Hand-over after the visit to the regional hospital group

They lend chairs to patients going home with a leg injury. They want a manual folding wheelchair with elevating leg rests, which the rider can drive or a helper can push and tip back over kerbs. We expect 10,000 a year. It is a middle-price product: cost matters, but not before ward life.

**Rider and helper**
- Rider up to 100 kg.
- At least 350 mm clear between the armrests.
- Seat edges 420 to 530 mm off the floor, to suit beds.
- Push handles 750 to 1,000 mm high.

**Doors, cars, stores**
- Open: 700 mm wide at most.
- Folded: 350 mm wide at most, without tools, and preferably with the leg rests still on.
- Mass: 26 kg at most.

**Leg rests**
- Each lifts on its own, from lowered to level, and stays at any height.
- A leg in plaster puts 130 N on the calf support.
- A rider pushing back in the seat puts 450 N on a lowered footplate.
- At least 70 mm of adjustment for leg length.
- For transfers, each swings aside by 90 degrees or more, or lifts off, without tools. The footplates must also fold out of the way.

**Parking**
- Each rear wheel locks by hand, with 60 N at most.

**Must fit their stores**
- Solid rear tyres 24 x 1 3/8 (ETRTO 37-540, 610 mm outside).
- Solid front tyres 200 mm outside, 26 mm wide, on a 164 mm seat.
- Drip poles with a foot 14 mm in diameter and 120 mm long; one per chair.

**Conditions**
- Daily use, wiped with disinfectant, sometimes out in rain.
- Their workshop changes tyres, bearings and upholstery with ordinary tools.

# The design

## What the chair carries

**1. Load cases.** I take some margin on the brief: a 1,110 N rider (113 kg), 500 N on a lowered footplate and 150 N on a calf pad. Tipped back at a kerb, rider and chair stand on the rear wheels alone: (1,110 + 230) / 2 = 670 N each.

## Getting from 626 mm to a car boot

**2. Fold sideways on a cross brace.** The side frames stand 450 apart, which leaves 450 - 52 = 398 mm between the arm pads. A rigid frame with removable wheels must be wider than the 350 mm clear between its armrests, so it fails the 350 limit. Cross bars hinged in the middle fold flat but need a lock at each hinge. In a scissor brace the rider's weight presses the seat rails down into their saddles, so it holds itself open.

**3. Folded width.** Each brace measures 225 / cos 24° = 246 mm from its lower pivot to the centre bolt. Folding turns it from 24° to 74.2°, which brings the frames to 2 x 246 x cos 74.2° = 134 mm apart. The hand rims add 88 a side, so the chair is 310 wide, or about 315 with the frames' slight lean. Once the rails leave the saddles, the frames could tip about the lower pivots. A link from the upper half of each brace to the cane (the rear post) on that side keeps them within about 2° of upright.

**4. A sling seat with a deliberate slope.** A board would obstruct the fold; a sling goes slack. It leaves the rails at 18.5°, so each rail is pulled inward by 555 / tan 18.5° = 1,660 N. At 10° the pull would be 3,150 N. The rails are 22 x 2.5 tube in S355. If the brace alone held a rail against this pull, its longer end would see 4.2 N/mm x 254² / 2 = 135 N·m, or 201 MPa. The saddles and a welded stop on the upper rail help. The rails lie at 460, so the seat edge is at 460 + 11 + 6 = 477 mm.

**5. Chromed steel tube.** Aluminium would save mass, but the 26 kg limit doesn't need it, and welded aluminium frames need heat treatment. The frame is 22 mm S355 tube, 1.5 wall, and 1.2 in the lower rails. Chrome suits disinfectant and knocks.

## Wheels

**6. Rear wheels.** The stocked tyre fixes the 540 bead seat. The aluminium rim has 28 crossed spokes. An M12 bolt through a bush in the cane carries the wheel, whose middle is 37 mm from the cane's face: 670 x 37 = 24.8 N·m, or 146 MPa in the bolt alone. Grade 8.8 yields at 640, which leaves room for kerbs. The overall width is 2 x (225 + 48 + 32 + 8) = 626 mm.

**7. Casters.** The stem stands outside the front post and the axle trails it by 60 mm, so the wheel follows. Trailing, the caster clears the rear tyre by √(372² + 205²) - 305 - 100 = 20 mm, so I can't use much more trail.

## Leg rests that lift, swing and come off

**8. Hang them on pins.** Two leaves drop over upright 8 mm pins, 40 apart. At the longest setting the footplate load acts 320 mm ahead of them: 500 x 320 / 40 = 4.0 kN on each pin. The plate's middle is also about 120 mm inboard of them, which adds 1.5 kN sideways: together 4.3 kN, or 85 MPa in shear. A sprung latch snaps behind a headed catch pin, which also stops the rest lifting off. Released, the rest swings 131°, where a heel on the leaf meets the post before the rest reaches the wheel lock.

**9. Hold at any height.** A notched quadrant holds only in steps, and a locking gas spring costs more. I use an 8 mm rod sliding through a cocked, holed plate. With the leg level, the calf load puts 150 x 199 / 60 = 500 N on the rod. Cocked, the 3 mm plate bites the rod at two places 3.5 mm apart along it and pivots 18.4 from it, so it grips at a friction of 3.5 / (2 x 18.4) = 0.1. Dry steel has more; grease could spoil it. A leg mustn't drop for that, so the M8 thread for the rod's stop nut runs on over the whole travel, and the plate's edges catch in it. Without any friction, the thread's 30° flanks push them out with tan 30° = 0.6 times the load, while the cocked plate presses them in with 18.4 / 3.5 = 5.3 times. Threads 1.25 mm apart, on the same 60 mm arm, are only 1.2° of leg apart. Plate and rod are hardened C45. Lifting frees the plate, and a handle frees it for lowering.

**10. Length and footplate.** A row of pinned holes would adjust in steps. A long bolt under the foot tube draws a slanted wedge that jams inside the leg tube, over 80 mm of travel. The plate is ribbed PP-GF30 and stops against the foot tube. Its spindle is raked 10°, so that it flips up ahead of the calf pad.

## Wheel lock and drip pole

**11. Over-centre lock.** A 22 mm crank drives a shoe into the tyre through a 35 mm link. It passes centre by 5° and meets a stop, so the tyre's push keeps it on. Wave washers rub at the pivots and hold it off. Slots give 5.7 mm of adjustment each way for tyre wear.

**12. Drip socket.** A bent 19 x 2 tube on the left cane gives a 15 mm bore, straight for 137 mm.

## Making 10,000 a year

- **Frame tubes:** saw, bend, cope and drill. Bends have a radius of about two diameters, 45 mm in the 22 mm tube.
- **Frames, braces, leg rests:** MIG weld in fixtures, then chrome. The braces have vent holes. Plastics go on afterwards.
- **Head tubes:** turn undersize, then bore the bearing seats after welding, which would distort them.
- **Plates, links, levers, forks:** stamp and bend, with inside radii of about one thickness.
- **Pins and stems:** cold head.
- **Rims:** extrude, roll, butt weld, age, drill.
- **Footplates, caster wheels, saddles, trays, caps, grips:** injection mould, with draft and ribs; the footplates are to be cast in aluminium instead.
- **Slings:** weld the vinyl to its liner along the flutes. The hems fold round steel strips, so that the screws don't tear the cloth.
- **Bought:** tyres, 6001 and 608 bearings, spokes, lap belt, fasteners.

## Order of assembly

1. Weld, bore and plate the frames. The canes differ only in their pilot holes, so the fixture must locate on these. Press in the head bearings and bolt on the saddles.
2. Bolt the braces together. Slide the pivot tubes through rails and sleeves, and screw them fast.
3. Fit the folding links.
4. Screw on seat, belt, back, arm pads and panels. The back's top loops slide over the canes, so the push grips are glued on after them.
5. Fit casters, wheel locks and rear wheels, then set the shoes.
6. Build the leg rests and hang them on their pins.
7. Check tracking, folding and locks.

## Check against the brief

The model that follows lacks the stronger footplate, calf rest and folding links, the higher leg stop and the warning called for here; these and the test of the rod's grip hold up its release.

- **100 kg rider:** sized for 113 kg; to be tested.
- **Between armrests:** met, 398 mm.
- **Seat edge:** met, 477 mm. The middle of the sling hangs lower.
- **Handles:** met, 876 mm at the grip's axis.
- **Open width:** met, 626 mm.
- **Folded width:** met with the rests off, about 315 mm. Missed with them on, about 435 mm. Will the hospitals accept taking them off? The folding links are slender: an estimated 270 N sideways at a push handle would begin to bend one. Somebody leaning there can reach that, so they must be made stronger, then tested.
- **Mass:** 23.5 kg as drawn, which leaves 2.5 for the cast footplates, the stronger parts that carry them, and the stronger calf rests and folding links; to be weighed.
- **Leg lift:** met, from 26° off vertical to level, or from 33° once the lower stop is moved up for floor clearance. Holding at any height is to be tested, greasy rod included. Lowering takes two hands.
- **Calf, 130 N:** sized for 150 N; to be tested. A raised rest would begin to yield at an estimated 450 N, so nobody may lean on it. People do, so the part that yields first has to be found and strengthened before release.
- **Footplate, 450 N:** sized for 500 N; to be tested. Missed for somebody who stands on it: the plate would crack at an estimated 700 N, and the empty chair would tip forward well before that, so nobody may stand on it, however strong the plate. Somebody will, so it must bear a 1,110 N rider: cast aluminium, heavier and dearer, with the spindle, foot tube, wedge, stop and hinge that carry it to be worked out anew. That won't stop the tipping, so the plate also needs a warning against standing on it.
- **Leg length:** met, 80 mm. Floor clearance is missed: at the longest setting, lowered, the bolt is only 22 mm off the floor, where a sill could catch it and throw the rider. The rest's lower stop must move up from 26° to 33° off vertical, which leaves the usual 50 mm (the knee's height of 456, less 479 x cos 33° down to the bolt's head and 4 for its width) and raises the load on each hinge pin to 4.9 kN, or 97 MPa. The stop's longer nose, and the fold with the rests hanging there, have to be worked out.
- **Transfer:** met; 131° swing, lift-off, and plates that flip 85°.
- **Lock force:** about 50 N, from an estimated tyre stiffness; to be tested. As drawn, the shoe would press in 6.9 mm if nothing gave, which is deep, so each lock must be set on its slots.
- **Tyres and drip pole:** met, with seats of 540 and 164 mm for the stocked tyres, and a 15 mm bore, straight for 137 mm, for the 14 x 120 mm foot.
- **Kerbs:** the lower rails run 113 mm behind the canes' centre lines as foot levers; effort to be tested.
- **Daily use, disinfectant, rain, workshop repairs:** to be tested. A new back means cutting off the glued grips, so spare backs must come with grips and glue.
- **Price:** not costed.

design.py (build123d, millimetres) builds the pieces and their assembly, and ends with product, the parts list, where each made piece names the folder of its shop programs. Its other words: bodies: what moves as one, the first standing still; joins: how the copies of a body hold; joints: a tree, each at 0 in the pose drawn; after: joints that move first; stops: copies that meet at the end of a range; loops: pins that close a linkage; rolls: how it runs on the floor; springs: their two ends; order: each copy with the way it comes from, and how far; show: about six seconds of the product at work; along: threaded on before the wire is fixed; slings: cloth or cord fast to two bodies; bends: pressed aside as the other moves; carries: the load of its use; yearly: how many are made in a year; spec: the ratings, loads, sizes and flows of such a product. Part 1 of 3:

FILE: design.py
"""Folding steel wheelchair with elevating, swing-away leg rests.

x runs to the rider's left, y rearward from the front posts, z up. Places are given for the left side, with x from the
middle of its side frame, and are mirrored for the right; a piece that serves both sides is symmetric about its own YZ plane.
"""
from math import acos, asin, atan2, cos, degrees, radians, sin, sqrt, tan

from build123d import *


# Side frame
HALF, BASE = 225, 432  # side frame from the middle; front post to cane
TUBE, WALL, LOW_WALL, BEND = 22, 1.5, 1.2, 45  # the walls, thinner in the lower rail
THIN, THIN_WALL, SPACER = 19, 2, (12, 1.8)  # the tube that slides in the lower rail; the tube for M8 bolts
R, COPE = TUBE / 2, 5  # a coped end stops COPE short of the other tube's axis
POST_Z, LOW_Z, TOP_Z, ARM_Z = 218, 232, 440, 645
KINK_Z, LEAN, HANDLE_Z, HANDLE_END, GRIP_L = 675, 10, 876, 207, 110
TIP_END = 545  # tipping lever
DRIP_Z, DRIP_OUT, DRIP_HIGH, DRIP_BEND = 705, 54, 175, 38
PANEL_Z, PANEL_SIZE, PANEL_T, PANEL_SCREWS, PANEL_HEM = 530, (448, 126), 1, (492, 568), 6
PILOT, PLATE, NYLON, PLAY, FIT = 3.8, 3, 1.6, 0.2, 0.02  # pilot for ST4.8 screws; usual sheet; washers; running play; bearing fits
# Cross brace
BRACE, BRACE_WALL, BRACE_BEND, BRACE_ANGLE, BRACE_KINK = 25, 2.5, 50, 24, 20  # the wall, also of the seat rails, and the kink under the seat
BRACE_Y, SLEEVE_Y, BUSH_OUT = (234, 274), (206, 302), 14.5
PIVOT_Y, PIVOT_SCREWS = (60, 420), (100, 380)
RAIL_IN, RAIL_Z, RAIL_Y, RAIL_LENGTH = 30, 460, 217, 394
SADDLE_Y, SADDLE_W, SADDLE_H, SADDLE_BORE = (34, 304), 28, 15.5, 5.2
RAIL_STOP_Y, RAIL_STOP_T, RAIL_STOP_H, RAIL_STOP_LEAN = 335, 5, 30, 10
LINK_Z, LINK_W, LINK_T, LINK_EAR, LINK_BUSH_L = 372, 20, 4.5, 16, 26
LINK_PIN, LINK_OFFSET = (61, 24), 16  # this pin keeps the sides within 2 degrees of upright and the arm pads off the rising rails; the bar runs above it, past the folded brace
# Upholstery
SLING = PLATE  # vinyl, wadding and polyester liner, welded together along the flutes and drawn as one skin
CLOTH, STRIP_W, STRIP_BEND, SEAM = 1.5, 14, 30, 20  # the hems are coated polyester, sewn to both faces of the sling over SEAM
SEAT_SLOPE, SEAT_R, SEAT_FLUTES, SEAT_SCREWS = 18.5, 480, 10, (-175.5, -136.5, -58.5, 58.5, 175.5)
RIVET_NUT, CRUSH_SLEEVE = (5, 7, 10), (5.4, 8, 20.5)  # bore, outside, length; in the seat rails and in the arm tubes
BACK_LOW, BACK_TOP, BAND_H, BAND_SEAM, STITCHES = 265, 171, 74, 150, 9
STRIP_SCREWS, BAND_S = (-245, -80, 70), BACK_TOP - BAND_H / 2  # strips and screws
BACK_SCREWS, BACK_FOLDS = (*STRIP_SCREWS, BAND_S), ((-BACK_LOW, -6), (6, BACK_TOP))  # the hems are notched at the canes' kink
FLUTES, FLUTE_PITCH, FLUTE_R, FLUTE_RISE, FLUTE_TOP = 11, 31, 36, 3, 68
BELT_W, BELT_T, BELT_BACK = 45, 1.2, 28
ARM_PAD, ARM_PAD_Y, ARM_SCREWS = (52, 340, 34, 24, 15, 100), 224, [(0, -113), (0, 113)]  # width, length, height, corner, run of the sides and of the nose
CALF_PAD, CALF_SCREWS = (146, 235, 28, 65, 16, 70), [(-18, 0), (18, 0)]  # thin, and tapered toward the heel, so that the footplate flips past it
TRAY_WALL, TRAY_H, BOSS_D, BOSS_H, COVER = 2.5, 10, 11, 11.5, 1
# Rear wheel: ETRTO 37-540 bead seat, M12 axle in 6001 bearings
AXLE_Z, WHEEL_X, TYRE_W, RIM_R, RIM_WALL, BEAD_R, SIPES = 305, 48, 32, 262, 2.5, 270, 120
HUB_L, HUB_D, FLANGE_X, FLANGE_T, FLANGE_D = 52, 32, 18.5, 2.5, 52
SPOKES, CROSS, SPOKE_R, SPOKE_D, ELBOW, SPOKE_L = 28, 3, 21.5, 2, 5, 262
HAND_X, HAND_R, HAND_D, TAB_W, TAB_T, TAB_BEND, WHEEL_TURN = 32, 250, 16, 16, 3, 12, 32
B6001, B608 = (12, 17.1, 28, 8), (8, 12.5, 22, 7)  # bore, inner ring, outside, width
BUSH_D, BUSH_WALL, BUSH_L = 16, 1.8, 36
# Caster: M12 stem in 6001 bearings, M8 axle in 608 bearings
HEAD_D, HEAD_L, HEAD_Z, COLLAR = HUB_D, HUB_L, 212, 5
CASTER_R, CASTER_W, CASTER_RIM, CASTER_HUB, TRAIL = 100, 26, 82, 40, 60
FORK_T, FORK_IN, FORK_W, STEM_HEAD = 5, 48, 30, (18, 6)
CAP_NOTCH, NOTCH_H, SHUT_OFF = (13, 30), 12, 5  # the head cap straddles the weld; the notch's sides lean where the mould shuts
# Wheel lock: (y, z) of the lever's and the shoe's pivots
LEVER_AT, SHOE_AT, LOCK_BOLTS, LOCK_BOLT_Z = (72, 388), (112, 382), (67, 113), 418
CRANK, TOGGLE, SHOE_PIN, SHOE_DROP, OVER_CENTRE = 22, 35, 29, 62, 5  # the shoe stands 4 off the tyre and travels 11
LEVER_T, LEVER_W, LEVER_LEAN, LEVER_OUT, LEVER_L, STOP_R = 5, 16, 41, 36, 112, 20
CRANK_W, FINGER_W, SHOE_W, STOP_HEAD, LOCK_T = 18, 10, 22, 8.5, 4
WAVE, WAVE_GAP = (10.5, 18, 0.8), 1.4  # DIN 137 A10: bore, outside, stock; 2 high or more when free
SHOULDER, SHOULDER_D, PIVOT_SHOULDER, PIVOT_D = 5, 8, LEVER_T + WAVE_GAP, 10  # the usual shoulder screw, and that of lever and shoe
# Hanger and swing latch
HINGE_Z, HINGE_T, PIN_X, PIN_D, EYE_R, HEEL_L, HEEL_R = (340, 380), 4, 21, 8, 9.4, 12, 5
HANGER_Y, HANGER_Z, BUMPER_Z, BUMPER_SEAT, SQUEEZE, CLEVIS_T = -45, (339, 473), (358.5, 412), 17, 0.3, 3
LATCH_Y, PADDLE_END, PADDLE_L, PADDLE_H = -26, 74, 28, 30
LATCH_SEAT, LATCH_SPRING = -4, (8, 0.8, 34)  # spring's outside, wire and fitted length
# Leg: lengths down the leg from the knee
KNEE_Y, KNEE_Z, LEG_ANGLES, LEG_TOP, LEG_L, LEG_WALL, REST_S = -72, 456, (26, 85), 10, 345, 1.8, (89, 102)
STAY_S, STAY_X, STAY_D, STAY_BOSS, EYE_T, EYE_END, EYE_L = 69, 25, 8, (12, 33, 16), 3.2, 10, 20
CLUTCH_Z, CLUTCH_W, CLUTCH_SPAN, LUG_T = 337, (22, 30), (-16, 38), 4
JAW_W, FULCRUM, COCK = 20, 14, 3.5  # the plate cocks by COCK on the stay and locks at a friction of 0.1
HANDLE_OUT, HANDLE_DROP, HANDLE_L = 47, 75, 45
CALF_S, CALF_IN, CALF_BACK, CALF_RISE, CALF_TILTS = 199, 97, 38, 15.5, (12, 5)
RING_D, RING_WALL, RING_L, SLOT_FLOOR, CALF_LEAF_T, CALF_BRACKET_T, CALF_BRACKET_W = 28, 2.8, 76, -0.5, 4.5, 2, 60
CALF_PIN, CALF_AXLE_D, CALF_AXLE_L, CALF_SPRING = 6, 14, 142, (19, 2, 14)
FOOT_S, FOOT_D, SPINDLE_L, RAKE = 362, 18, 134, 10  # the spindle is raked toes down, so that the plate flips up ahead of the calf pad
FOOT_TUBE, WEDGE_L, WEDGE_CUT = (FOOT_S - 127, FOOT_S + 37), 22, 60  # the ends of the foot tube; the wedge's length and the angle of its cut
FOOT_COLLAR = (19.5, 28, 4)  # bore, outside, thickness; keeps the plate off the foot tube
BARREL_L, BARREL_R, BARREL_GAP, TREAD, SOLE, FOOT_REACH, LEAF_T = 92, 15, 16, 13.5, 31, 196, 0.8
STOP_WALL, BARREL_RIBS = 4.5, (22, 29, 36)  # the wall and rib behind the footplate's stop; the ribs under its barrel, from the middle
SPRING_GROOVE, MOUTH_D, MOUTH_L = (11, 5, 1.5), 21.4, 10  # inside the barrel
# Travels
FOLD, LATCH_SWING, TILT, FLIP, SHORTEST, LONGEST = 50.2, 14, 20, 85, LEG_L + 8 - FOOT_S, 71

X, Y, Z = Vector(1, 0, 0), Vector(0, 1, 0), Vector(0, 0, 1)
UP, DOWN = (Align.CENTER, Align.CENTER, Align.MIN), (Align.CENTER, Align.CENTER, Align.MAX)
CUT = Mode.SUBTRACT


def polar(length, angle):
    return Vector(length * cos(radians(angle)), length * sin(radians(angle)))


def corner(a, b, opposite):
    """The angle between sides a and b of a triangle."""
    return degrees(acos((a * a + b * b - opposite * opposite) / (2 * a * b)))


def heading(v):
    return degrees(atan2(v.Y, v.X))


def stay_line(leg_angle):
    """(y, z) from the clutch's pivot to the stay's eye."""
    return Vector(0, KNEE_Z - CLUTCH_Z) + polar(STAY_S, -90 - leg_angle)


def on_cane(s):
    """The place s above the cane's kink, or below it."""
    return Rot(-LEAN if s > 0 else 0, 0, 0) * Pos(0, 0, s)


# Sizes that follow
BRACE_HALF = HALF / cos(radians(BRACE_ANGLE))
CENTRE_Z = LOW_Z + HALF * tan(radians(BRACE_ANGLE))
RAIL_ON_BRACE = Vector(2 * HALF - RAIL_IN, RAIL_Z - LOW_Z).rotate(Axis.Z, -BRACE_ANGLE)
LINK_SPAN = Vector(LINK_PIN).rotate(Axis.Z, BRACE_ANGLE) + (-HALF, CENTRE_Z - LINK_Z)
LINK_Y = BASE - (LINK_BUSH_L + SHOULDER) / 2
HEAD_X, CROWN_Z = R + HEAD_D / 2, HEAD_Z - COLLAR
LOCK_BASE = Vector(SHOE_AT) - LEVER_AT
LOCK_PIN = LOCK_BASE - (0, SHOE_PIN)
CRANK_ANGLE = heading(LOCK_PIN) - corner(CRANK, LOCK_PIN.length, TOGGLE)
LOCK_SWING = heading(LOCK_BASE) - corner(LOCK_BASE.length, CRANK + TOGGLE, SHOE_PIN) + OVER_CENTRE - CRANK_ANGLE
STOP_ANGLE = CRANK_ANGLE - degrees(asin((CRANK_W + STOP_HEAD) / 2 / STOP_R))
FINGER_ANGLE = STOP_ANGLE - degrees(asin((FINGER_W + STOP_HEAD) / 2 / STOP_R)) - LOCK_SWING
HANGER_SWING = 180 - corner(PIN_X, HEEL_L, R + HEEL_R)
LATCH_Z = HINGE_Z[1] + 2 * HINGE_T + NYLON + PLATE / 2
CLUTCH_WEB = STAY_X - LUG_T / 2 - NYLON - PLATE
STAY_L = round(stay_line(90).length - CLUTCH_SPAN[0], 1)
CLUTCH_PLATE_Z = FULCRUM - CLUTCH_WEB * tan(radians(COCK)) + PLATE / 2
CLUTCH_SEAT = CLUTCH_PLATE_Z + PLATE / 2 + 6 * tan(radians(COCK))
CLUTCH_SPRING = (12, 1, CLUTCH_SPAN[1] - PLATE - CLUTCH_SEAT)
TAB_R = sqrt(RIM_R ** 2 - (TAB_W / 2 + 1.5) ** 2) - TAB_T / 2
HEM_T = 2 * CLOTH + PLATE
SEAT_TOP = RAIL_Z + R + HEM_T
SEAT_BROW = Vector(HALF - RAIL_IN - 13, HEM_T / 2)  # where the hems begin to sag
SEAT_EDGE, BACK_EDGE = SEAT_BROW.X - 5, HALF - STRIP_W / 2 - 2  # where the slings end in their hems
CALF_SWING = 180 - 2 * degrees(asin((CALF_PIN + 2 * SLOT_FLOOR) / (RING_D - 2 * RING_WALL)))
JAM = R - LEG_WALL - FOOT_D / 2  # the wedge and the foot tube are driven this far apart from the leg's axis
BARREL_Y = -BARREL_GAP - BARREL_L / 2
SLEEVE_END = sqrt((R - WALL) ** 2 - (CRUSH_SLEEVE[1] / 2) ** 2) - R - CRUSH_SLEEVE[2]  # below the arm pad

# Centre lines of the bent tubes
ARM_PATH = [(0, 0, POST_Z - ARM_Z), (0, 0, 0), (0, BASE - COPE, 0)]
CANE_PATH = [(0, 0, LOW_Z + COPE - KINK_Z), (0, 0, 0), (0, (HANDLE_Z - KINK_Z) * tan(radians(LEAN)), HANDLE_Z - KINK_Z), (0, HANDLE_END, HANDLE_Z - KINK_Z)]
DRIP_PATH = [(COPE + 1, 0, 0), (DRIP_OUT, 0, 0), (DRIP_OUT, 0, DRIP_HIGH)]
BRACE_END = RAIL_ON_BRACE - polar(COPE, BRACE_KINK)
BRACE_PATH = [(0, COPE, 0), (0, RAIL_ON_BRACE.X - RAIL_ON_BRACE.Y / tan(radians(BRACE_KINK)), 0), (0, BRACE_END.X, BRACE_END.Y)]


def across(point, way, d, tube=TUBE):
    """A hole through both walls, or a cope: mouth, direction, diameter, depth."""
    return Vector(point) - way * (tube / 2), way, d, tube


def pilot(point, way, tube=TUBE, d=PILOT):
    """A hole in the near wall, for a tapping screw unless its size is given."""
    return Vector(point) - way * (tube / 2), way, d, 4


def arm_holes(side):
    return [across((0, BASE, 0), Z, TUBE), *[pilot((0, ARM_PAD_Y + y, 0), way, d=d) for _, y in ARM_SCREWS for way, d in ((-Z, 5.5), (Z, CRUSH_SLEEVE[1] + 0.5))],
            *[pilot((0, 0, z - ARM_Z), -X * side) for z in PANEL_SCREWS]]


def cane_holes(side):
    return [across((0, 0, LOW_Z - KINK_Z), Y, TUBE), across((0, 0, AXLE_Z - KINK_Z), X, BUSH_D), across((0, 0, LINK_Z - KINK_Z), Y, SPACER[0]),
            *[pilot((0, 0, z - KINK_Z), -X * side) for z in PANEL_SCREWS], *[pilot(on_cane(s).position, -Plane(on_cane(s)).y_dir) for s in BACK_SCREWS]]


DRIP_HOLES = [across((0, 0, 0), Plane(on_cane(1)).z_dir, TUBE)]
BRACE_HOLES = [across((0, 0, 0), X, TUBE, BRACE), across((0, RAIL_ON_BRACE.X, RAIL_ON_BRACE.Y), X, TUBE, BRACE), across((0, BRACE_HALF, 0), X, SPACER[0], BRACE),
               pilot((0, TUBE, 0), Z, BRACE)]  # the last is a vent and drain

# Straight tubes along y: diameter, wall, from, to, holes
UPPER_RAIL = TUBE, WALL, COPE, BASE - COPE, [across((0, 0, 0), Z, TUBE), across((0, BASE, 0), Z, TUBE), *[across((0, y, 0), Z, SADDLE_BORE) for y in SADDLE_Y]]
FRONT_RAIL = TUBE, LOW_WALL, COPE, SLEEVE_Y[0] - 0.5, [across((0, 0, 0), Z, TUBE), pilot((0, PIVOT_SCREWS[0], 0), Z, d=5.5)]
REAR_RAIL = TUBE, LOW_WALL, SLEEVE_Y[1] + 0.5 - BASE, TIP_END - BASE, [pilot((0, PIVOT_SCREWS[1] - BASE, 0), Z, d=5.5)]
PIVOT_TUBE = THIN, THIN_WALL, 0, PIVOT_Y[1] - PIVOT_Y[0], [pilot((0, y - PIVOT_Y[0], 0), Z, THIN) for y in PIVOT_SCREWS]
BRACE_SLEEVE = TUBE, LOW_WALL, 0, SLEEVE_Y[1] - SLEEVE_Y[0], []
SEAT_RAIL = TUBE, BRACE_WALL, -RAIL_LENGTH / 2, RAIL_LENGTH / 2, [pilot((0, y, 0), -Z, d=RIVET_NUT[1]) for y in SEAT_SCREWS]
CENTRE_BUSH = *SPACER, -BUSH_OUT, (BRACE_Y[1] - BRACE_Y[0] - PLAY) / 2, []
LINK_BUSH = SPACER[0], 2.8, -LINK_BUSH_L / 2, LINK_BUSH_L / 2, []
STEM_COLLAR = BUSH_D, BUSH_WALL, 0, COLLAR, []
AXLE_BUSH = BUSH_D, BUSH_WALL, 0, BUSH_L, []
HUB_SPACER = BUSH_D, BUSH_WALL, 0, HUB_L - 2 * B6001[3], []
CASTER_SPACER = *SPACER, 0, CASTER_HUB - 2 * B608[3], []
FORK_SPACER = *SPACER, 0, (FORK_IN - CASTER_HUB) / 2, []
KNEE_BUSH = *SPACER, -R - PLAY, R + PLAY, []
HANGER_POST = TUBE, WALL, 0, HANGER_Z[1] - HANGER_Z[0], [*[across((0, z - HANGER_Z[0], 0), X, PILOT) for z in BUMPER_Z], (Vector(0, LATCH_Z - HANGER_Z[0], R), -Z, 9, 6)]
LEG_TUBE = TUBE, LEG_WALL, -LEG_TOP, LEG_L, [across((0, 0, 0), Z, SPACER[0] + PLAY), across((0, STAY_S, 0), Z, STAY_BOSS[0]), across((0, CALF_S, 0), X, CALF_PIN)]
CALF_SLEEVE = RING_D, RING_WALL, -RING_L / 2, RING_L / 2, []
CALF_AXLE = CALF_AXLE_D, 2.8, 0, CALF_AXLE_L, []
FOOT_SPINDLE = THIN, THIN_WALL, COPE, SPINDLE_L, [across((0, 0, 0), Z.rotate(Axis.X, RAKE), FOOT_D), pilot((0, SPINDLE_L - 12, 0), Z, THIN)]

RIM_HALF = [(7, 0), (12, 5), (12, 14), (10, 14), (10, BEAD_R - RIM_R), (9, BEAD_R - RIM_R), (9, 5.5), (6, RIM_WALL)]
RIM_SECTION = RIM_HALF + [(-x, r) for x, r in reversed(RIM_HALF)]
RIM_HOLES = [(Z.rotate(Axis.X, a) * (RIM_R + RIM_WALL), -Z.rotate(Axis.X, a), d, 4)
             for a, d in [*[((k + 0.5) * 360 / SPOKES, 4.6) for k in range(SPOKES)], *[(a, 5.5) for a in range(0, 360, 90)]]]

# Half sections (radius, height) of the round pieces
HINGE_PIN = [(0, -2), (6, -2), (6, 0), (PIN_D / 2, 0), (PIN_D / 2, 16), (PIN_D / 2 - 1, 18), (0, 18)]
CATCH_PIN = [(0, -2), (PIN_D / 2, -2), (PIN_D / 2, 13.5), (6.5, 13.5), (6.5, 15), (5.5, 16), (0, 16)]
STEM_THREAD = COLLAR + HEAD_L - 3, COLLAR + HEAD_L + 16  # M12
STEM_SHANK = [(0, -FORK_T), (6 - FIT / 2, -FORK_T), (6 - FIT / 2, STEM_THREAD[0]), (6, STEM_THREAD[0]), (6, STEM_THREAD[1]), (0, STEM_THREAD[1])]
SHANKS, SOCKET_AF, SOCKET_DEPTH = (14, 35), 4, 2.5  # M6 shoulder screws


def screw_head(d, shoulder):
    r = d / 2
    return [(3, 0), (r, 0), (r, shoulder), (r + 3, shoulder), (r + 3, shoulder + 2.5), (r + 1.5, shoulder + 4), (0, shoulder + 4)]


def drilled(stock, holes):
    with BuildPart() as piece:
        add(stock)
        for d, depth in sorted({hole[2:] for hole in holes}):
            with Locations([Plane(mouth - way, z_dir=way) for mouth, way, *size in holes if size == [d, depth]]):
                Cylinder(d / 2, depth + 2, align=UP, mode=CUT)
    return piece.part


def straight_tube(d, wall, start, end, holes):
    with BuildPart() as tube:
        with BuildSketch(Plane.ZX.offset(start)):
            Circle(d / 2)
            Circle(d / 2 - wall, mode=CUT)
        extrude(amount=end - start)
    return drilled(tube.part, holes)


def bent_tube(path, d, wall, radius, holes):
    with BuildPart() as tube:
        with BuildLine():
            FilletPolyline(path, radius=radius)
        with BuildSketch(Plane(path[0], z_dir=Vector(path[1]) - path[0])):
            Circle(d / 2)
            Circle(d / 2 - wall, mode=CUT)
        sweep()
    return drilled(tube.part, holes)


def revolved(half_section):
    with BuildPart() as piece:
        with BuildSketch(Plane.XZ):
            Polygon(*half_section, align=None)
        revolve(axis=Axis.Z)
    return piece.part


def ring(bore, outside, height):
    with BuildPart() as piece:
        Cylinder(outside / 2, height, align=UP)
        Hole(bore / 2)
    return piece.part


def folded(mid_line, t, radius=None):
    """The section of a bent sheet; the inside radius is one thickness unless the middle's is given."""
    with BuildSketch() as section:
        with BuildLine():
            FilletPolyline(mid_line, radius=radius or 1.5 * t)
        trace(line_width=t)
    return section.sketch


def bar(length, width, angle=0):
    """A round-ended arm from the origin."""
    with BuildSketch() as arm:
        with Locations(polar(length / 2, angle)):
            SlotCenterToCenter(length, width, rotation=angle)
    return arm.sketch


def blank(outline, t):
    """A flat stamping about the YZ plane."""
    with BuildPart() as piece:
        with BuildSketch(Plane.YZ.offset(-t / 2)):
            add(outline.sketch)
        extrude(amount=t, dir=X)
    return piece.part


# Side frames and cross brace

def make_arm_tube_left():
    return bent_tube(ARM_PATH, TUBE, WALL, BEND, arm_holes(1))


def make_arm_tube_right():
    return bent_tube(ARM_PATH, TUBE, WALL, BEND, arm_holes(-1))


def make_cane_left():
    return bent_tube(CANE_PATH, TUBE, WALL, BEND, cane_holes(1))


def make_cane_right():
    return bent_tube(CANE_PATH, TUBE, WALL, BEND, cane_holes(-1))

def make_drip_pole_tube():
    return bent_tube(DRIP_PATH, THIN, THIN_WALL, DRIP_BEND, DRIP_HOLES)


def make_brace_tube():
    return bent_tube(BRACE_PATH, BRACE, BRACE_WALL, BRACE_BEND, BRACE_HOLES)


def make_upper_rail():
    return straight_tube(*UPPER_RAIL)


def make_front_rail():
    return straight_tube(*FRONT_RAIL)


def make_rear_rail():
    return straight_tube(*REAR_RAIL)


def make_pivot_tube():
    return straight_tube(*PIVOT_TUBE)


def make_brace_sleeve():
    return straight_tube(*BRACE_SLEEVE)


def make_seat_rail():
    return straight_tube(*SEAT_RAIL)


def make_centre_bush():
    return straight_tube(*CENTRE_BUSH)


def make_axle_bush():
    return straight_tube(*AXLE_BUSH)


def make_link_bush():  # welded through the cane, so that the link screw clamps solid metal
    return straight_tube(*LINK_BUSH)

def make_brace_lug():
    with BuildSketch() as outline:
        Polygon((-20, -6), (20, -6), (8, LINK_PIN[1] + 10), (-8, LINK_PIN[1] + 10), align=None)
        fillet(outline.vertices(), 5)
        with Locations((0, LINK_PIN[1])):
            Circle(3.1, mode=CUT)
    return blank(outline, LINK_T)


def fold_link(brace_y, hand):
    """A straight strut from the cane to the lug behind the brace; only its two short ears are bent square to their pins."""
    forward, length = brace_y + BRACE / 2 + LINK_T + SHOULDER / 2 - LINK_Y, sqrt(LINK_SPAN.length ** 2 - LINK_OFFSET ** 2)
    with BuildPart() as link:
        with BuildSketch(Plane.YZ):
            add(folded([(0, -LINK_W), (0, LINK_EAR), (forward, length - LINK_EAR), (forward, length + LINK_W)], LINK_T))
        extrude(amount=2 * LINK_W, both=True)
        with BuildSketch(Plane.XZ) as outline:
            add(bar(length, LINK_W, 90))
            with Locations((0, length)):
                add(bar(LINK_OFFSET, LINK_W, 90 + 90 * hand))
            fillet(outline.vertices().sort_by_distance((-hand * LINK_W / 2, length - LINK_W / 2, 0))[0], 1.9)
            with Locations((0, 0), (-hand * LINK_OFFSET, length)):
                Circle((SHOULDER_D + PLAY) / 2, mode=CUT)
        extrude(amount=BASE, both=True, mode=Mode.INTERSECT)
    return link.part


def make_fold_link_left():
    return fold_link(BRACE_Y[1], 1)


def make_fold_link_right():
    return fold_link(BRACE_Y[0], -1)


def make_saddle():
    """Forks over the upper rail, is bolted through both its walls, and cradles the seat rail."""
    rails = (0, 0), (-RAIL_IN, RAIL_Z - TOP_Z)
    with BuildPart() as saddle:
        with BuildSketch(Plane.YZ) as outline:
            Polygon((9, SADDLE_H), (-43, SADDLE_H), (-43, 10), (-10, -SADDLE_H), (9, -SADDLE_H), align=None)
            fillet(outline.vertices().filter_by_position(Axis.X, -11, 10), 3)
            Rectangle(TUBE, TUBE, align=(Align.MIN, Align.CENTER), mode=CUT)
            with Locations(*rails):
                Circle(R, mode=CUT)
        extrude(amount=SADDLE_W / 2, taper=0.6)
        with BuildSketch(Plane.YZ.offset(SADDLE_W / 2)) as pocket:
            Polygon((-4, 12.5), (-30, 12.5), (-36, 8.4), (-9, -12.5), align=None)
            with Locations(*rails):
                Circle(R + 3, mode=CUT)
            fillet(pocket.vertices(), 0.7)
        extrude(amount=1.5 - SADDLE_W / 2, taper=1, mode=CUT)
        mirror(about=Plane.YZ)
        Hole(SADDLE_BORE / 2)
    return saddle.part


def make_rail_stop():
    """Under a rider the side frame leans in on the seat rail; this face takes that thrust, and its overhang keeps the rail down."""
    lean = radians(RAIL_STOP_LEAN)
    face = [(R / cos(lean) - RAIL_IN - (z - RAIL_Z + TOP_Z) * tan(lean), z) for z in (RAIL_STOP_H, 0)]
    with BuildSketch() as outline:
        Polygon((0, 0), (9, 13), (-12, RAIL_STOP_H), *face, align=None)
        fillet(outline.vertices(), 2.5)
        Circle(R, mode=CUT)
    return blank(outline, RAIL_STOP_T)


def make_side_panel():
    """Lies along x. Between the posts its long edges are hemmed inward."""
    length, t = PANEL_SIZE[0], PANEL_T
    edge = PANEL_SIZE[1] / 2 - 1.5 * t
    with BuildPart() as panel:
        with BuildSketch(Plane.YZ):  # the hems
            with BuildLine():
                Line((0, -edge), (0, edge))
                for s in (1, -1):
                    ThreePointArc((0, s * edge), (-t, s * (edge + t)), (-2 * t, s * edge))
                    Line((-2 * t, s * edge), (-2 * t, s * (edge - PANEL_HEM)))
            trace(line_width=t)
        extrude(amount=BASE / 2 - R - 2, both=True)
        with BuildSketch(Plane.XZ):
            RectangleRounded(length, 2 * (edge - t), 4)
            with GridLocations(BASE, PANEL_SCREWS[1] - PANEL_SCREWS[0], 2, 2):
                SlotOverall(7.5, 5.5, mode=CUT)
        extrude(amount=t / 2, both=True)
    return panel.part


# Soft caps and grips

CAP_BEAD = [(15.7, 0), (15.7, -2), (15.3, -2.8), (15.3, -3.4), (15.8, -4.2)]  # lies in the groove of a hub or head tube
GRIP_BORE = R - 0.8, R - 1  # radii at the mouth and the floor


def cap(bore, depth, wall, edge):
    """Stretched over a tube whose end lies at z = 0."""
    with BuildPart() as piece:
        with BuildSketch(Plane.XY.offset(-depth)):
            Circle(bore / 2 + wall)
        extrude(amount=depth + wall, taper=1)
        fillet(piece.edges().sort_by(Axis.Z)[-1], edge)
        with BuildSketch(Plane.XY.offset(-depth)):
            Circle(bore / 2 - 0.4)
        extrude(amount=depth, taper=0.5, mode=CUT)
    return piece.part


def make_tipping_cap():
    return cap(TUBE, 40, 3, 4)


def make_drip_pole_cap():
    return cap(THIN, 16, 3, 6)


def make_foot_bumper():
    return drilled(cap(THIN, SPINDLE_L - BARREL_GAP - BARREL_L - 1.5, 3.5, 4), [(Vector(0, -13, -12), Y, 5, 4)])


def make_head_cap():
    with BuildPart() as piece:
        with BuildSketch(Plane.XZ) as half:
            Polygon((15.8, -10), (18, -10), (17.7, 2), (15.5, 3), (14.5, 20), (0, 20), (0, 18), (12.5, 18), (13.5, 0), *CAP_BEAD, align=None)
            fillet(half.vertices().group_by(Axis.Y)[-1].sort_by(Axis.X)[-1], 9)
            fillet(half.vertices().filter_by_position(Axis.Y, 17.9, 18.1).sort_by(Axis.X)[-1], 7)
        revolve(axis=Axis.Z)
        with Locations((0, HEAD_X)):  # relieved for the front post
            Cylinder(R + 0.1, 40, mode=CUT)
        with BuildSketch(Pos(0, HEAD_X)):
            Rectangle(*CAP_NOTCH)
        extrude(amount=-NOTCH_H, taper=-SHUT_OFF, mode=CUT)
    return piece.part


def make_hub_cap():
    return revolved([(15.8, -5), (17.7, -5), (17.4, 6), (14, 10), (0, 10), (0, 8.2), (13, 8.2), (15, 5.5), (15.1, 0), *CAP_BEAD])


def barbed_plug(wall):
    r = R - wall + FIT
    barbs = [point for z in (-4, -8) for point in ((r, z + 0.5), (r + 0.4, z), (r, z - 2))]
    return revolved([(0, 2.5), (R - 2, 2.5), (R, 1), (R, 0), (r, 0), *barbs, (r - 0.6, -12), (r - 2, -12), (r - 2.2, 0), (0, 0)])


def make_tube_plug():
    return barbed_plug(BRACE_WALL)


def make_post_plug():
    return barbed_plug(WALL)


def make_push_grip():
    """Slanted ribs under the thumb, fine ones along the palm, and a finger ridge below, toward y."""
    with BuildPart() as grip:
        with BuildSketch(Plane.XY.offset(-GRIP_L)):
            Circle(15.5)
        extrude(amount=GRIP_L + 4)
        fillet(grip.edges().sort_by(Axis.Z)[-1], 5)
        with Locations([Pos(0, 0, z) * Rot(35, 0, 0) for z in range(-90, -68, 7)]):
            Box(50, 50, 2.5, mode=CUT)
        with Locations((0, 0, -GRIP_L)):
            Cylinder(14.6, GRIP_L, align=UP)
        with Locations((0, 0, -32)), PolarLocations(18, 12, 15):
            Cylinder(3, 44, mode=CUT)
        with Locations((0, 10, -98)):
            Sphere(8)
        Cone(*GRIP_BORE, GRIP_L, align=DOWN, mode=CUT)
    return grip.part


def flat_grip(t, depth, thick):
    """Stretched over a flat lever whose end lies at z = 0."""
    with BuildPart() as grip:
        with BuildSketch(Plane.XY.offset(-depth)):
            RectangleRounded(thick, LEVER_W + 6, thick / 2 - 0.5)
        extrude(amount=depth + 5, taper=0.5)
        fillet(grip.edges().group_by(Axis.Z)[-1], thick / 2 - 1.5)
        Box(t - 0.4, LEVER_W - 0.8, depth, align=DOWN, mode=CUT)
    return grip.part


def make_lock_grip():
    return flat_grip(LEVER_T, 60, 12)  # straight, ending above the lever's crank


def make_clutch_grip():
    return flat_grip(PLATE, 36, 13)


# Upholstery

def on_sag(x, above):
    """The point over the seat's straight slope at x, this far above the middle of the sling; the origin is level with the top of the rails."""
    return Vector(x, SEAT_BROW.Y - (SEAT_BROW.X - abs(x)) * tan(radians(SEAT_SLOPE)) + above / cos(radians(SEAT_SLOPE)))


def seat_fluted(above):
    """All that lies under one face of the seat, with its flutes."""
    half, spread = SEAT_EDGE + 20, degrees((SEAT_FLUTES - 1) * FLUTE_PITCH / SEAT_R)
    with BuildPart() as form:
        with BuildSketch(Plane.XZ) as section:
            Polygon(on_sag(-half, above), on_sag(0, above), on_sag(half, above), (half, -120), (-half, -120), align=None)
            fillet(section.vertices().sort_by(Axis.X)[2], SEAT_R - above)
            with Locations(on_sag(0, SEAT_R)), PolarLocations(SEAT_R + FLUTE_R - FLUTE_RISE, SEAT_FLUTES, -90 - spread / 2, spread, endpoint=True):
                Circle(FLUTE_R + above)
        extrude(amount=RAIL_LENGTH / 2 + 20, both=True)
    return form.part


def make_seat_sling():
    with BuildPart() as seat:
        add(seat_fluted(SLING / 2))
        add(seat_fluted(-SLING / 2), mode=CUT)
        Box(2 * SEAT_EDGE, RAIL_LENGTH, 200, mode=Mode.INTERSECT)
    return seat.part


def make_seat_hem_left():
    """Folded round the strip; the screws go through both plies and the strip."""
    rail, ply = HALF - RAIL_IN, (SLING + CLOTH) / 2
    fold = Vector(rail + STRIP_W / 2, HEM_T / 2)
    with BuildPart() as hem:
        with BuildSketch(Plane.XZ):
            with BuildLine():
                ThreePointArc(fold + Y * ply, fold + X * ply, fold - Y * ply)
                for above in (ply, -ply):
                    brow = SEAT_BROW + (-above * tan(radians(SEAT_SLOPE / 2)), above)
                    FilletPolyline(fold + Y * above, brow, on_sag(SEAT_EDGE - SEAM, above), radius=12 + above)
            trace(line_width=CLOTH)
        extrude(amount=RAIL_LENGTH / 2, both=True)
        with Locations([(rail, y) for y in SEAT_SCREWS]):
            Hole(2.75)
    return hem.part


def make_seat_hem_right():
    return mirror(make_seat_hem_left(), Plane.YZ)


def make_seat_strip():
    with BuildSketch() as outline:
        RectangleRounded(RAIL_LENGTH - 10, STRIP_W, 3)
        with Locations([(y, 0) for y in SEAT_SCREWS]):
            Circle(2.9, mode=CUT)
    return blank(outline, PLATE)


def back_line(behind, low, top):
    """(y, z) of a line that follows the canes at this distance behind their axes."""
    end = (on_cane(top) * Pos(0, behind, 0)).position
    return [(behind, -low), (behind, -behind * tan(radians(LEAN / 2))), (end.Y, end.Z)]


def back_fluted(depth):
    """All that lies behind the back's front face, or this deep in it, with its round-topped flutes and its top band."""
    front, radius, half = R + CLOTH, FLUTE_R - depth, FLUTE_PITCH / 2 - 0.3
    with BuildPart() as flute:
        with BuildLine(Plane.YZ) as line:
            FilletPolyline(back_line(front + FLUTE_R - FLUTE_RISE, BACK_LOW + 10, FLUTE_TOP), radius=10)
        with BuildSketch(Plane(line.line @ 0, X, Z)):
            Circle(radius)
            with Locations((0, -radius)):
                Rectangle(2 * half, 12, mode=Mode.INTERSECT)
        sweep()
        end = flute.faces().sort_by(Axis.Z)[-1]
        revolve(end.split(Plane.YZ), Axis(line.line @ 1, -Plane(on_cane(1)).y_dir), 180)
    with BuildPart() as form:
        with BuildSketch(Plane.YZ) as section:
            low, kink, top = back_line(front + depth, BACK_LOW + 20, BACK_TOP + 20)
            Polygon(low, kink, top, (60, top[1]), (60, low[1]), align=None)
            fillet(section.vertices().sort_by(Axis.Y)[2], BEND - front - depth)
        extrude(amount=BACK_EDGE + 20, both=True)
        with GridLocations(FLUTE_PITCH, 0, FLUTES, 1):
            add(flute.part)
        with BuildSketch(Plane(on_cane(BACK_TOP - BAND_H) * Pos(0, front + depth, 0) * Rot(90, 0, 0))):  # the band, flush with the loops
            Rectangle(2 * (BAND_SEAM - 7), BAND_H + 15, align=(Align.CENTER, Align.MIN))
            offset(amount=CLOTH * tan(radians(60)) - depth * tan(radians(15)), kind=Kind.INTERSECTION)
        extrude(amount=CLOTH, taper=60)
    return form.part


STRIP_LINE = back_line(R + HEM_T / 2, BACK_LOW - 5, BACK_TOP - 5)
BACK_HOLES = [((on_cane(s) * Pos(0, R, 0)).position, Plane(on_cane(s)).y_dir, 5.2, HEM_T) for s in BACK_SCREWS]


def make_back_sling():
    with BuildPart() as back:
        add(back_fluted(0))
        add(back_fluted(SLING), mode=CUT)
        with Locations((0, 0, -BACK_LOW)):
            Box(2 * BACK_EDGE, 120, BACK_LOW + back_line(R + CLOTH, BACK_LOW, BACK_TOP)[2][1], align=UP, mode=Mode.INTERSECT)
    return back.part


def make_back_hem_left():
    """Folded round the strip behind the cane; the screws go through both plies and the strip."""
    inner, fold, front, rear = BACK_EDGE - SEAM - HALF, STRIP_W / 2, R + CLOTH / 2, R + HEM_T - CLOTH / 2
    with BuildPart() as hem:
        with BuildSketch(Plane.YZ.offset(inner)):
            add(folded(back_line(front, BACK_LOW, BACK_TOP), CLOTH, BEND - front))
        extrude(amount=fold - inner, dir=X)
        for start, end in BACK_FOLDS:
            with BuildSketch(Plane(on_cane(start))):
                with BuildLine():
                    ThreePointArc((fold, front), (fold + (rear - front) / 2, R + HEM_T / 2), (fold, rear))
                    Line((fold, rear), (inner, rear))
                trace(line_width=CLOTH)
            extrude(amount=end - start, dir=Plane(on_cane(start)).z_dir)
    return drilled(hem.part, BACK_HOLES)


def make_back_hem_right():
    return mirror(make_back_hem_left(), Plane.YZ)


def make_back_strip():
    with BuildPart() as strip:
        with BuildSketch(Plane.YZ):
            add(folded(STRIP_LINE, PLATE, STRIP_BEND))
        extrude(amount=STRIP_W / 2, both=True)
    return drilled(strip.part, BACK_HOLES)


def make_band_loop():
    """Wraps the cane, which runs along x, and the hem; it is sewn through the back's top band."""
    r, rear, seam = R + CLOTH / 2, R + HEM_T + CLOTH / 2, BAND_SEAM - HALF
    lead = Vector(-seam - 8, r)
    turn = 90 + heading(lead) + degrees(asin(r / lead.length))
    with BuildPart() as loop:
        with BuildSketch(Plane.ZY):
            add(folded([(seam - 4, r), (-lead.X, r), (r, -r * tan(radians(turn / 2))), (r, rear), (BACK_EDGE - SEAM - HALF, rear)], CLOTH, (12, r, 4)))
        extrude(amount=BAND_H / 2, both=True)
        with Locations(Plane.XZ), Locations((0, seam)), GridLocations(BAND_H / STITCHES, 0, STITCHES, 1):
            Hole(0.75)  # the stitches, without their thread
    return drilled(loop.part, [(Y * (R + HEM_T), Y, 5.2, CLOTH)])


def cushion(size, inset):
    """A pad's shape above the floor of its tray: its sides and its nose, toward -y, are quarter ellipses."""
    width, length, height, round_, *runs = size
    with BuildPart() as pad:
        for angle in range(0, 90, 20):
            out, up, _ = polar(1, angle)
            side, nose = (TRAY_WALL + 1 + run - (run - inset) * out for run in runs)
            with BuildSketch(Plane.XY.offset(TRAY_WALL + (height - TRAY_WALL - inset) * up)), Locations((0, (nose - side) / 2)):
                RectangleRounded(width - 2 * side, length - side - nose, round_ - side)
        loft()
    return pad.part


def pad_tray(size, screws):
    with BuildPart() as tray:
        with BuildSketch(Plane.XY.offset(TRAY_H)):
            RectangleRounded(size[0], size[1], size[3])
        extrude(amount=-TRAY_H, taper=1)
        fillet(tray.edges().group_by(Axis.Z)[0], 3)
        with BuildSketch(Plane.XY.offset(TRAY_H)):
            RectangleRounded(size[0], size[1], size[3])
            offset(amount=0.15 - TRAY_WALL)
        extrude(amount=TRAY_WALL - TRAY_H, taper=1, mode=CUT)
        with Locations(screws):
            Cone(BOSS_D / 2, BOSS_D / 2 - 0.2, BOSS_H, align=UP)
            Cylinder(3, 9.5, align=UP, mode=CUT)  # for an M5 heat-set insert
        fillet(tray.edges().filter_by_position(Axis.Z, TRAY_WALL - 0.01, TRAY_WALL + 0.01), 0.8)
    return tray.part


def pad_foam(size, screws):
    with BuildPart() as foam:
        add(cushion(size, COVER))
        with Locations(screws):
            Cone(BOSS_D / 2 + 1, BOSS_D / 2 + 0.5, BOSS_H + 1, align=UP, mode=CUT)
    return foam.part


def pad_cover(size):
    with BuildPart() as cover:
        add(cushion(size, 0))
        add(cushion(size, COVER), mode=CUT)
    return cover.part


def make_arm_pad_tray():
    with BuildPart() as tray:
        add(pad_tray(ARM_PAD, ARM_SCREWS))
        with BuildSketch(Plane.XZ):  # two ribs cradle the arm tube
            with Locations((-6.2, 0), (6.2, 0)):
                Rectangle(1.6, 4.8)
            with Locations((0, -R)):
                Circle(R, mode=CUT)
        extrude(amount=ARM_PAD[1] / 2 - 30, both=True)
    return tray.part


def make_crush_sleeve():
    return ring(*CRUSH_SLEEVE)


def make_arm_pad_foam():
    return pad_foam(ARM_PAD, ARM_SCREWS)


def make_arm_pad_cover():
    return pad_cover(ARM_PAD)


def make_calf_pad_tray():
    return pad_tray(CALF_PAD, CALF_SCREWS)


def make_calf_pad_foam():
    return pad_foam(CALF_PAD, CALF_SCREWS)


def make_calf_pad_cover():
    return pad_cover(CALF_PAD)


# Rear wheels

CAP_SEAT = [(HUB_D / 2 - deep, HUB_L / 2 - z) for deep, z in ((0, 0), (0, 1.4), (0.5, 2.6), (0.5, 3.6), (0, 4.4))]  # the cap's groove
HUB_OUTSIDE = [*CAP_SEAT, (HUB_D / 2, FLANGE_X), (HUB_D / 2 + 1, FLANGE_X), (HUB_D / 2 + 1, 0)]
HEAD_OUTSIDE = [*CAP_SEAT, (HEAD_D / 2, 0)]
BARREL_BORE, SEAT_DEPTH = 25, B6001[3] + PLAY  # deeper than the bearing, so that the spacer takes the bolt's pull, not the balls


def bearing_tube(outside):
    """A seat for a 6001 bearing in each end."""
    end, seat = outside[0][1], (B6001[2] - FIT) / 2
    with BuildPart() as tube:
        with BuildSketch(Plane.XZ):
            Polygon(*outside, (BARREL_BORE / 2, 0), (BARREL_BORE / 2, end - SEAT_DEPTH), (seat, end - SEAT_DEPTH), (seat, end), align=None)
        revolve(axis=Axis.Z)
        chamfer(tube.edges().group_by(Axis.Z)[-1], 0.4)
        mirror(about=Plane.XY)
    return tube.part


def make_hub_barrel():
    return bearing_tube(HUB_OUTSIDE)


def make_hub_flange():
    with BuildSketch() as outline:
        Circle(FLANGE_D / 2)
        Circle(HUB_D / 2 - 0.04, mode=CUT)  # pressed on a knurl
        with PolarLocations(SPOKE_R, SPOKES // 2, 90):
            Circle(1.3, mode=CUT)
    return blank(outline, FLANGE_T)


def make_hub_spacer():
    return straight_tube(*HUB_SPACER)


def make_rim():  # rolled, butt welded, then aged
    with BuildPart() as rim:
        with BuildSketch(Plane.XZ), Locations((0, RIM_R)):
            Polygon(*RIM_SECTION, align=None)
        revolve(axis=Axis.X)
    return drilled(rim.part, RIM_HOLES)

def make_hand_rim():
    with BuildPart() as rim:
        with BuildSketch(Plane.XZ), Locations((0, HAND_R)):
            Circle(HAND_D / 2)
            Circle(HAND_D / 2 - LOW_WALL, mode=CUT)
        revolve(axis=Axis.X)
    return rim.part


def make_hand_rim_tab():
    """Bolted under the rim; its flared end, toward y, dips to the wheel side of the hand rim, clear of the palm."""
    bend = Vector(TAB_BEND, 0)
    dip = Vector(HAND_X, HAND_R - TAB_R) - bend
    reach = dip.length - HAND_D / 2
    with BuildPart() as tab:
        with BuildSketch(Plane.YZ):
            add(folded([(-8, 0), bend, bend + dip], TAB_T))
        extrude(amount=TAB_W, both=True)
        with BuildSketch(Plane(Pos(0, TAB_BEND) * Rot(heading(dip), 0, 0))) as outline:
            Polygon((0, -HAND_X), (TAB_W / 2, -HAND_X), (TAB_W / 2, 3), (13, reach), (0, reach), align=None)
            mirror(about=Plane.YZ)
            fillet(outline.vertices().group_by(Axis.Y)[-1], 1.5)
        extrude(amount=HAND_X, both=True, mode=Mode.INTERSECT)
        fillet(tab.edges().filter_by(Axis.Z).group_by(Axis.Y)[0], 3)
        Hole(2.75)
    return tab.part


# Casters

def make_head_tube():  # its seats are bored after it is welded on
    return bearing_tube(HEAD_OUTSIDE)


def make_caster_stem():
    """Its head lies under the fork's crown; the nut clamps crown, collar, inner rings and spacer."""
    with BuildPart() as stem:
        add(revolved(STEM_SHANK))
        with BuildSketch(Plane.XY.offset(-FORK_T)):
            RegularPolygon(STEM_HEAD[0] / 2, 6, major_radius=False)
        extrude(amount=-STEM_HEAD[1])
    return stem.part


def make_stem_collar():
    return straight_tube(*STEM_COLLAR)


def make_caster_fork():
    """The origin is on top of the crown."""
    leg, drop, w = (FORK_IN + FORK_T) / 2, CROWN_Z - CASTER_R, FORK_W / 2
    with BuildPart() as fork:
        with BuildSketch(Plane.XZ):
            add(folded([(-leg, -drop - FORK_W), (-leg, -FORK_T / 2), (leg, -FORK_T / 2), (leg, -drop - FORK_W)], FORK_T))
        extrude(amount=TRAIL + FORK_W, both=True)
        with BuildSketch(Plane.YZ):
            with BuildLine():
                FilletPolyline((0, w), (0, TRAIL * tan(radians(30)) - drop), (TRAIL, -drop), radius=90)
                offset(amount=w)
            make_face()
            with Locations((TRAIL, -drop)):
                Circle(4.15, mode=CUT)
            with Locations((0, -38)):
                Circle(3, mode=CUT)
        extrude(amount=FORK_IN, both=True, mode=Mode.INTERSECT)
        Hole(6.1)
    return fork.part

def make_caster_wheel():
    hub, seat = CASTER_HUB / 2, CASTER_HUB / 2 - B608[3] - PLAY
    with BuildPart() as wheel:
        with BuildSketch(Plane.XZ):
            Polygon((0, 9.7), (seat, 10.1), (seat, 11 - 2 * FIT), (hub, 11 - 2 * FIT), (hub, 13.4), (0, 13.8), align=None)
            Polygon((0, 68), (1.5, 68), (2, CASTER_RIM - 4), (11, CASTER_RIM - 2.5), (11, CASTER_RIM), (2, CASTER_RIM + 0.3), (1.5, CASTER_RIM + 3), (0, CASTER_RIM + 3), align=None)
        revolve(axis=Axis.X)
        with BuildSketch(Plane.YZ) as web:
            Circle(70)
            Circle(67, mode=CUT)
            with PolarLocations(0, 6, 90):
                Polygon((0, -14), (68, -5), (68, 5), (0, 14), align=None)
            fillet([v for window in web.face().inner_wires() for v in window.vertices() if abs(v.Y) > 1 or abs(v.X) < 60], 7)
            Circle(12, mode=CUT)
        extrude(amount=1.5)
        with BuildPart(mode=Mode.PRIVATE) as ribs:
            with BuildSketch(Plane.YZ), PolarLocations(46.5, 6, 90):
                Rectangle(68, 2.6)
            extrude(amount=hub, taper=1)
            with BuildSketch(Plane.XZ):
                Polygon((0, 0), (hub - 1, 0), (5, CASTER_RIM), (0, CASTER_RIM), align=None)
            revolve(axis=Axis.X, mode=Mode.INTERSECT)
        add(ribs.part)
        mirror(about=Plane.YZ)
    return wheel.part


def make_caster_spacer():
    return straight_tube(*CASTER_SPACER)


def make_fork_spacer():
    return straight_tube(*FORK_SPACER)


# Wheel locks

def make_lock_bracket():
    with BuildSketch() as outline:
        RectangleRounded(76, 2 * (TOP_Z - R - LOCK_BOLT_Z), 3)
        with GridLocations(LOCK_BOLTS[1] - LOCK_BOLTS[0], 0, 2, 1):
            SlotOverall(18, 6.6, mode=CUT)
    return blank(outline, PLATE)


def make_lock_plate():
    with BuildSketch() as outline:
        Polygon((-15, 39), (-15, -28), (1, -28), (1, -15), (14, -4), (28, -4), (28, -18), (52, -18), (52, 39), align=None)
        fillet(outline.vertices(), 5)
        with Locations((0, 0), LOCK_BASE, *[Vector(y, LOCK_BOLT_Z) - LEVER_AT for y in LOCK_BOLTS]):
            Circle(3.1, mode=CUT)
        with Locations(polar(STOP_R, STOP_ANGLE)):
            Circle(2.6, mode=CUT)
    return blank(outline, LOCK_T)


def make_lock_lever_left():
    """The crank meets the stop screw when the lock is off, the finger when it is past centre."""
    crank, finger = CRANK_ANGLE + LEVER_LEAN, FINGER_ANGLE + LEVER_LEAN
    with BuildPart() as lever:
        with BuildSketch(Plane.XZ):
            add(folded([(0, -40), (0, 18), (LEVER_OUT, 44), (LEVER_OUT, LEVER_L + 5)], LEVER_T))
        extrude(amount=40, both=True)
        with BuildSketch(Plane.YZ):
            Circle(13)
            RectangleRounded(LEVER_W, LEVER_L, 3, align=(Align.CENTER, Align.MIN))
            add([bar(CRANK, CRANK_W, crank), bar(STOP_R, FINGER_W, finger)])
            Circle((PIVOT_D + PLAY) / 2, mode=CUT)
            with Locations(polar(CRANK, crank)):
                Circle(3.1, mode=CUT)
        extrude(amount=2 * LEVER_OUT, both=True, mode=Mode.INTERSECT)
    return lever.part


def make_lock_lever_right():
    return mirror(make_lock_lever_left(), Plane.YZ)


def make_lock_link():
    with BuildSketch() as outline:
        add(bar(TOGGLE, 17))
        with Locations((0, 0), (TOGGLE, 0)):
            Circle((SHOULDER_D + PLAY) / 2, mode=CUT)
    return blank(outline, PLATE)


def make_lock_shoe_left():
    with BuildPart() as shoe:
        with BuildSketch(Plane.XZ):
            add(folded([(0, 12), (0, -SHOE_DROP), (56, -SHOE_DROP)], LEVER_T))
        extrude(amount=SHOE_W / 2, both=True)
        fillet(shoe.edges().filter_by(Axis.X).group_by(Axis.Z)[-1] + shoe.edges().filter_by(Axis.Z).group_by(Axis.X)[-1], 8)
        with BuildSketch(Plane.YZ):
            Circle((PIVOT_D + PLAY) / 2)
            with Locations((0, -SHOE_PIN)):
                Circle(3.1)
        extrude(amount=LEVER_T, both=True, mode=CUT)
    return shoe.part


def make_lock_shoe_right():
    return mirror(make_lock_shoe_left(), Plane.YZ)


def shoulder_screw(shank, d, shoulder):
    upper = screw_head(d, shoulder)
    with BuildPart() as screw:
        add(revolved([(0, -shank), (3, -shank), *upper]))
        with BuildSketch(Plane.XY.offset(upper[-1][1])):
            RegularPolygon(SOCKET_AF / 2, 6, major_radius=False)
        extrude(amount=-SOCKET_DEPTH, mode=CUT)
    return screw.part


def make_pivot_screw():
    return shoulder_screw(SHANKS[0], PIVOT_D, PIVOT_SHOULDER)


def make_toggle_screw():
    return shoulder_screw(SHANKS[0], SHOULDER_D, SHOULDER)


def make_link_screw():
    return shoulder_screw(SHANKS[1], SHOULDER_D, SHOULDER)


# Hangers

def make_hinge_plate():
    with BuildSketch() as outline:
        SlotOverall(2 * PIN_X + 18, 32, rotation=90)
        Circle(R + 0.1, mode=CUT)
        with Locations((0, PIN_X), (0, -PIN_X)):
            Circle(PIN_D / 2 + 0.1, mode=CUT)
    return blank(outline, HINGE_T)


def make_hinge_pin():
    return revolved(HINGE_PIN)


def make_catch_pin():  # its head keeps the latched hanger from lifting off
    return revolved(CATCH_PIN)


def make_hanger_post():
    return straight_tube(*HANGER_POST)


def make_hanger_leaf():
    """Under a knock from outside the bumpers give, and the upper leaf's nose stops on the catch pin.

    Swung open, the heel beside the eye stops on the front post, short of the wheel lock's lever.
    """
    nose, inner, outer = -PIN_D / 2 - 0.5, PIN_X - EYE_R, PIN_X + EYE_R
    with BuildSketch() as outline:
        Polygon((0, outer), (-16, outer), (-40, 17), (-40, -20), (-33, -PIN_X - 8), (nose, -PIN_X - 8), (nose, -14), (-17, -7), (-16, 3), (-7, inner), (0, inner), align=None)
        fillet(outline.vertices().filter_by_position(Axis.X, HANGER_Y, nose - 1), 7)
        fillet(outline.vertices().filter_by_position(Axis.X, nose - 0.1, nose + 0.1), 3)
        with Locations((0, PIN_X)):
            Circle(EYE_R)
            add(bar(HEEL_L, 2 * HEEL_R, 90))
            Circle(PIN_D / 2 + 0.15, mode=CUT)
        fillet(outline.vertices().sort_by_distance((0, outer, 0))[:2], 2)
        with Locations((HANGER_Y, 0)):
            Circle(R, mode=CUT)
        with Locations((LATCH_Y, -PIN_X)):
            Circle(3.1, mode=CUT)
    return blank(outline, HINGE_T)


def make_knee_clevis():
    """The origin is the knee; the cheeks reach back past the roof and deepen toward the hanger post."""
    t, back = CLEVIS_T, HANGER_Y - KNEE_Y
    cheek, roof = R + PLAY + t / 2, 15.3 + t / 2
    with BuildPart() as clevis:
        with BuildSketch(Plane.XZ):
            add(folded([(-cheek, -25), (-cheek, roof), (cheek, roof), (cheek, -25)], t))
        extrude(amount=40, both=True)
        with BuildSketch(Plane.YZ) as outline:
            Polygon((-11, 25), (-11, -10), (back + 4, -22), (back + 4, 10), (back - R, 10), (back - R, 25), align=None)
            fillet(outline.vertices().sort_by(Axis.Y)[:2], 6)
            fillet(outline.vertices().filter_by_position(Axis.Y, 9, 11), 2)
            Circle(4.15, mode=CUT)
        extrude(amount=20, both=True, mode=Mode.INTERSECT)
    return clevis.part


def make_knee_bush():
    return straight_tube(*KNEE_BUSH)  # clamped between the cheeks


def make_clutch_lug():
    """The origin is the clutch's pivot. The lowered leg tube rests on the nose, which reaches over the clutch's handle."""
    post = HANGER_Y - R - KNEE_Y
    nose = [Y * (KNEE_Z - CLUTCH_Z) + Vector(R, -s).rotate(Axis.Z, -LEG_ANGLES[0]) for s in REST_S]
    with BuildSketch() as outline:
        Polygon((post, 41), *nose, (8, 24), (7, 9), (-9, 7), (-9, -9), (post, -9), align=None)
        fillet(outline.vertices(), 3)
        Circle(3.1, mode=CUT)
    return blank(outline, LUG_T)


def make_hanger_bumper():
    """Screwed behind the hanger post; squeezed against the front post, it keeps the latch from rattling."""
    with BuildPart() as bumper:
        with BuildSketch(Plane.XY.offset(-HANGER_Y / 2)):
            Circle(9)
        extrude(amount=-HANGER_Y / 2 - 7.5, both=True)
        with BuildSketch(Plane.XZ), Locations((0, 0), (0, SQUEEZE - HANGER_Y)):
            Circle(R)
        extrude(amount=20, both=True, mode=CUT)
        with Locations((0, 0, -HANGER_Y)):
            CounterBoreHole(2.5, 5, -HANGER_Y - BUMPER_SEAT)
    return bumper.part
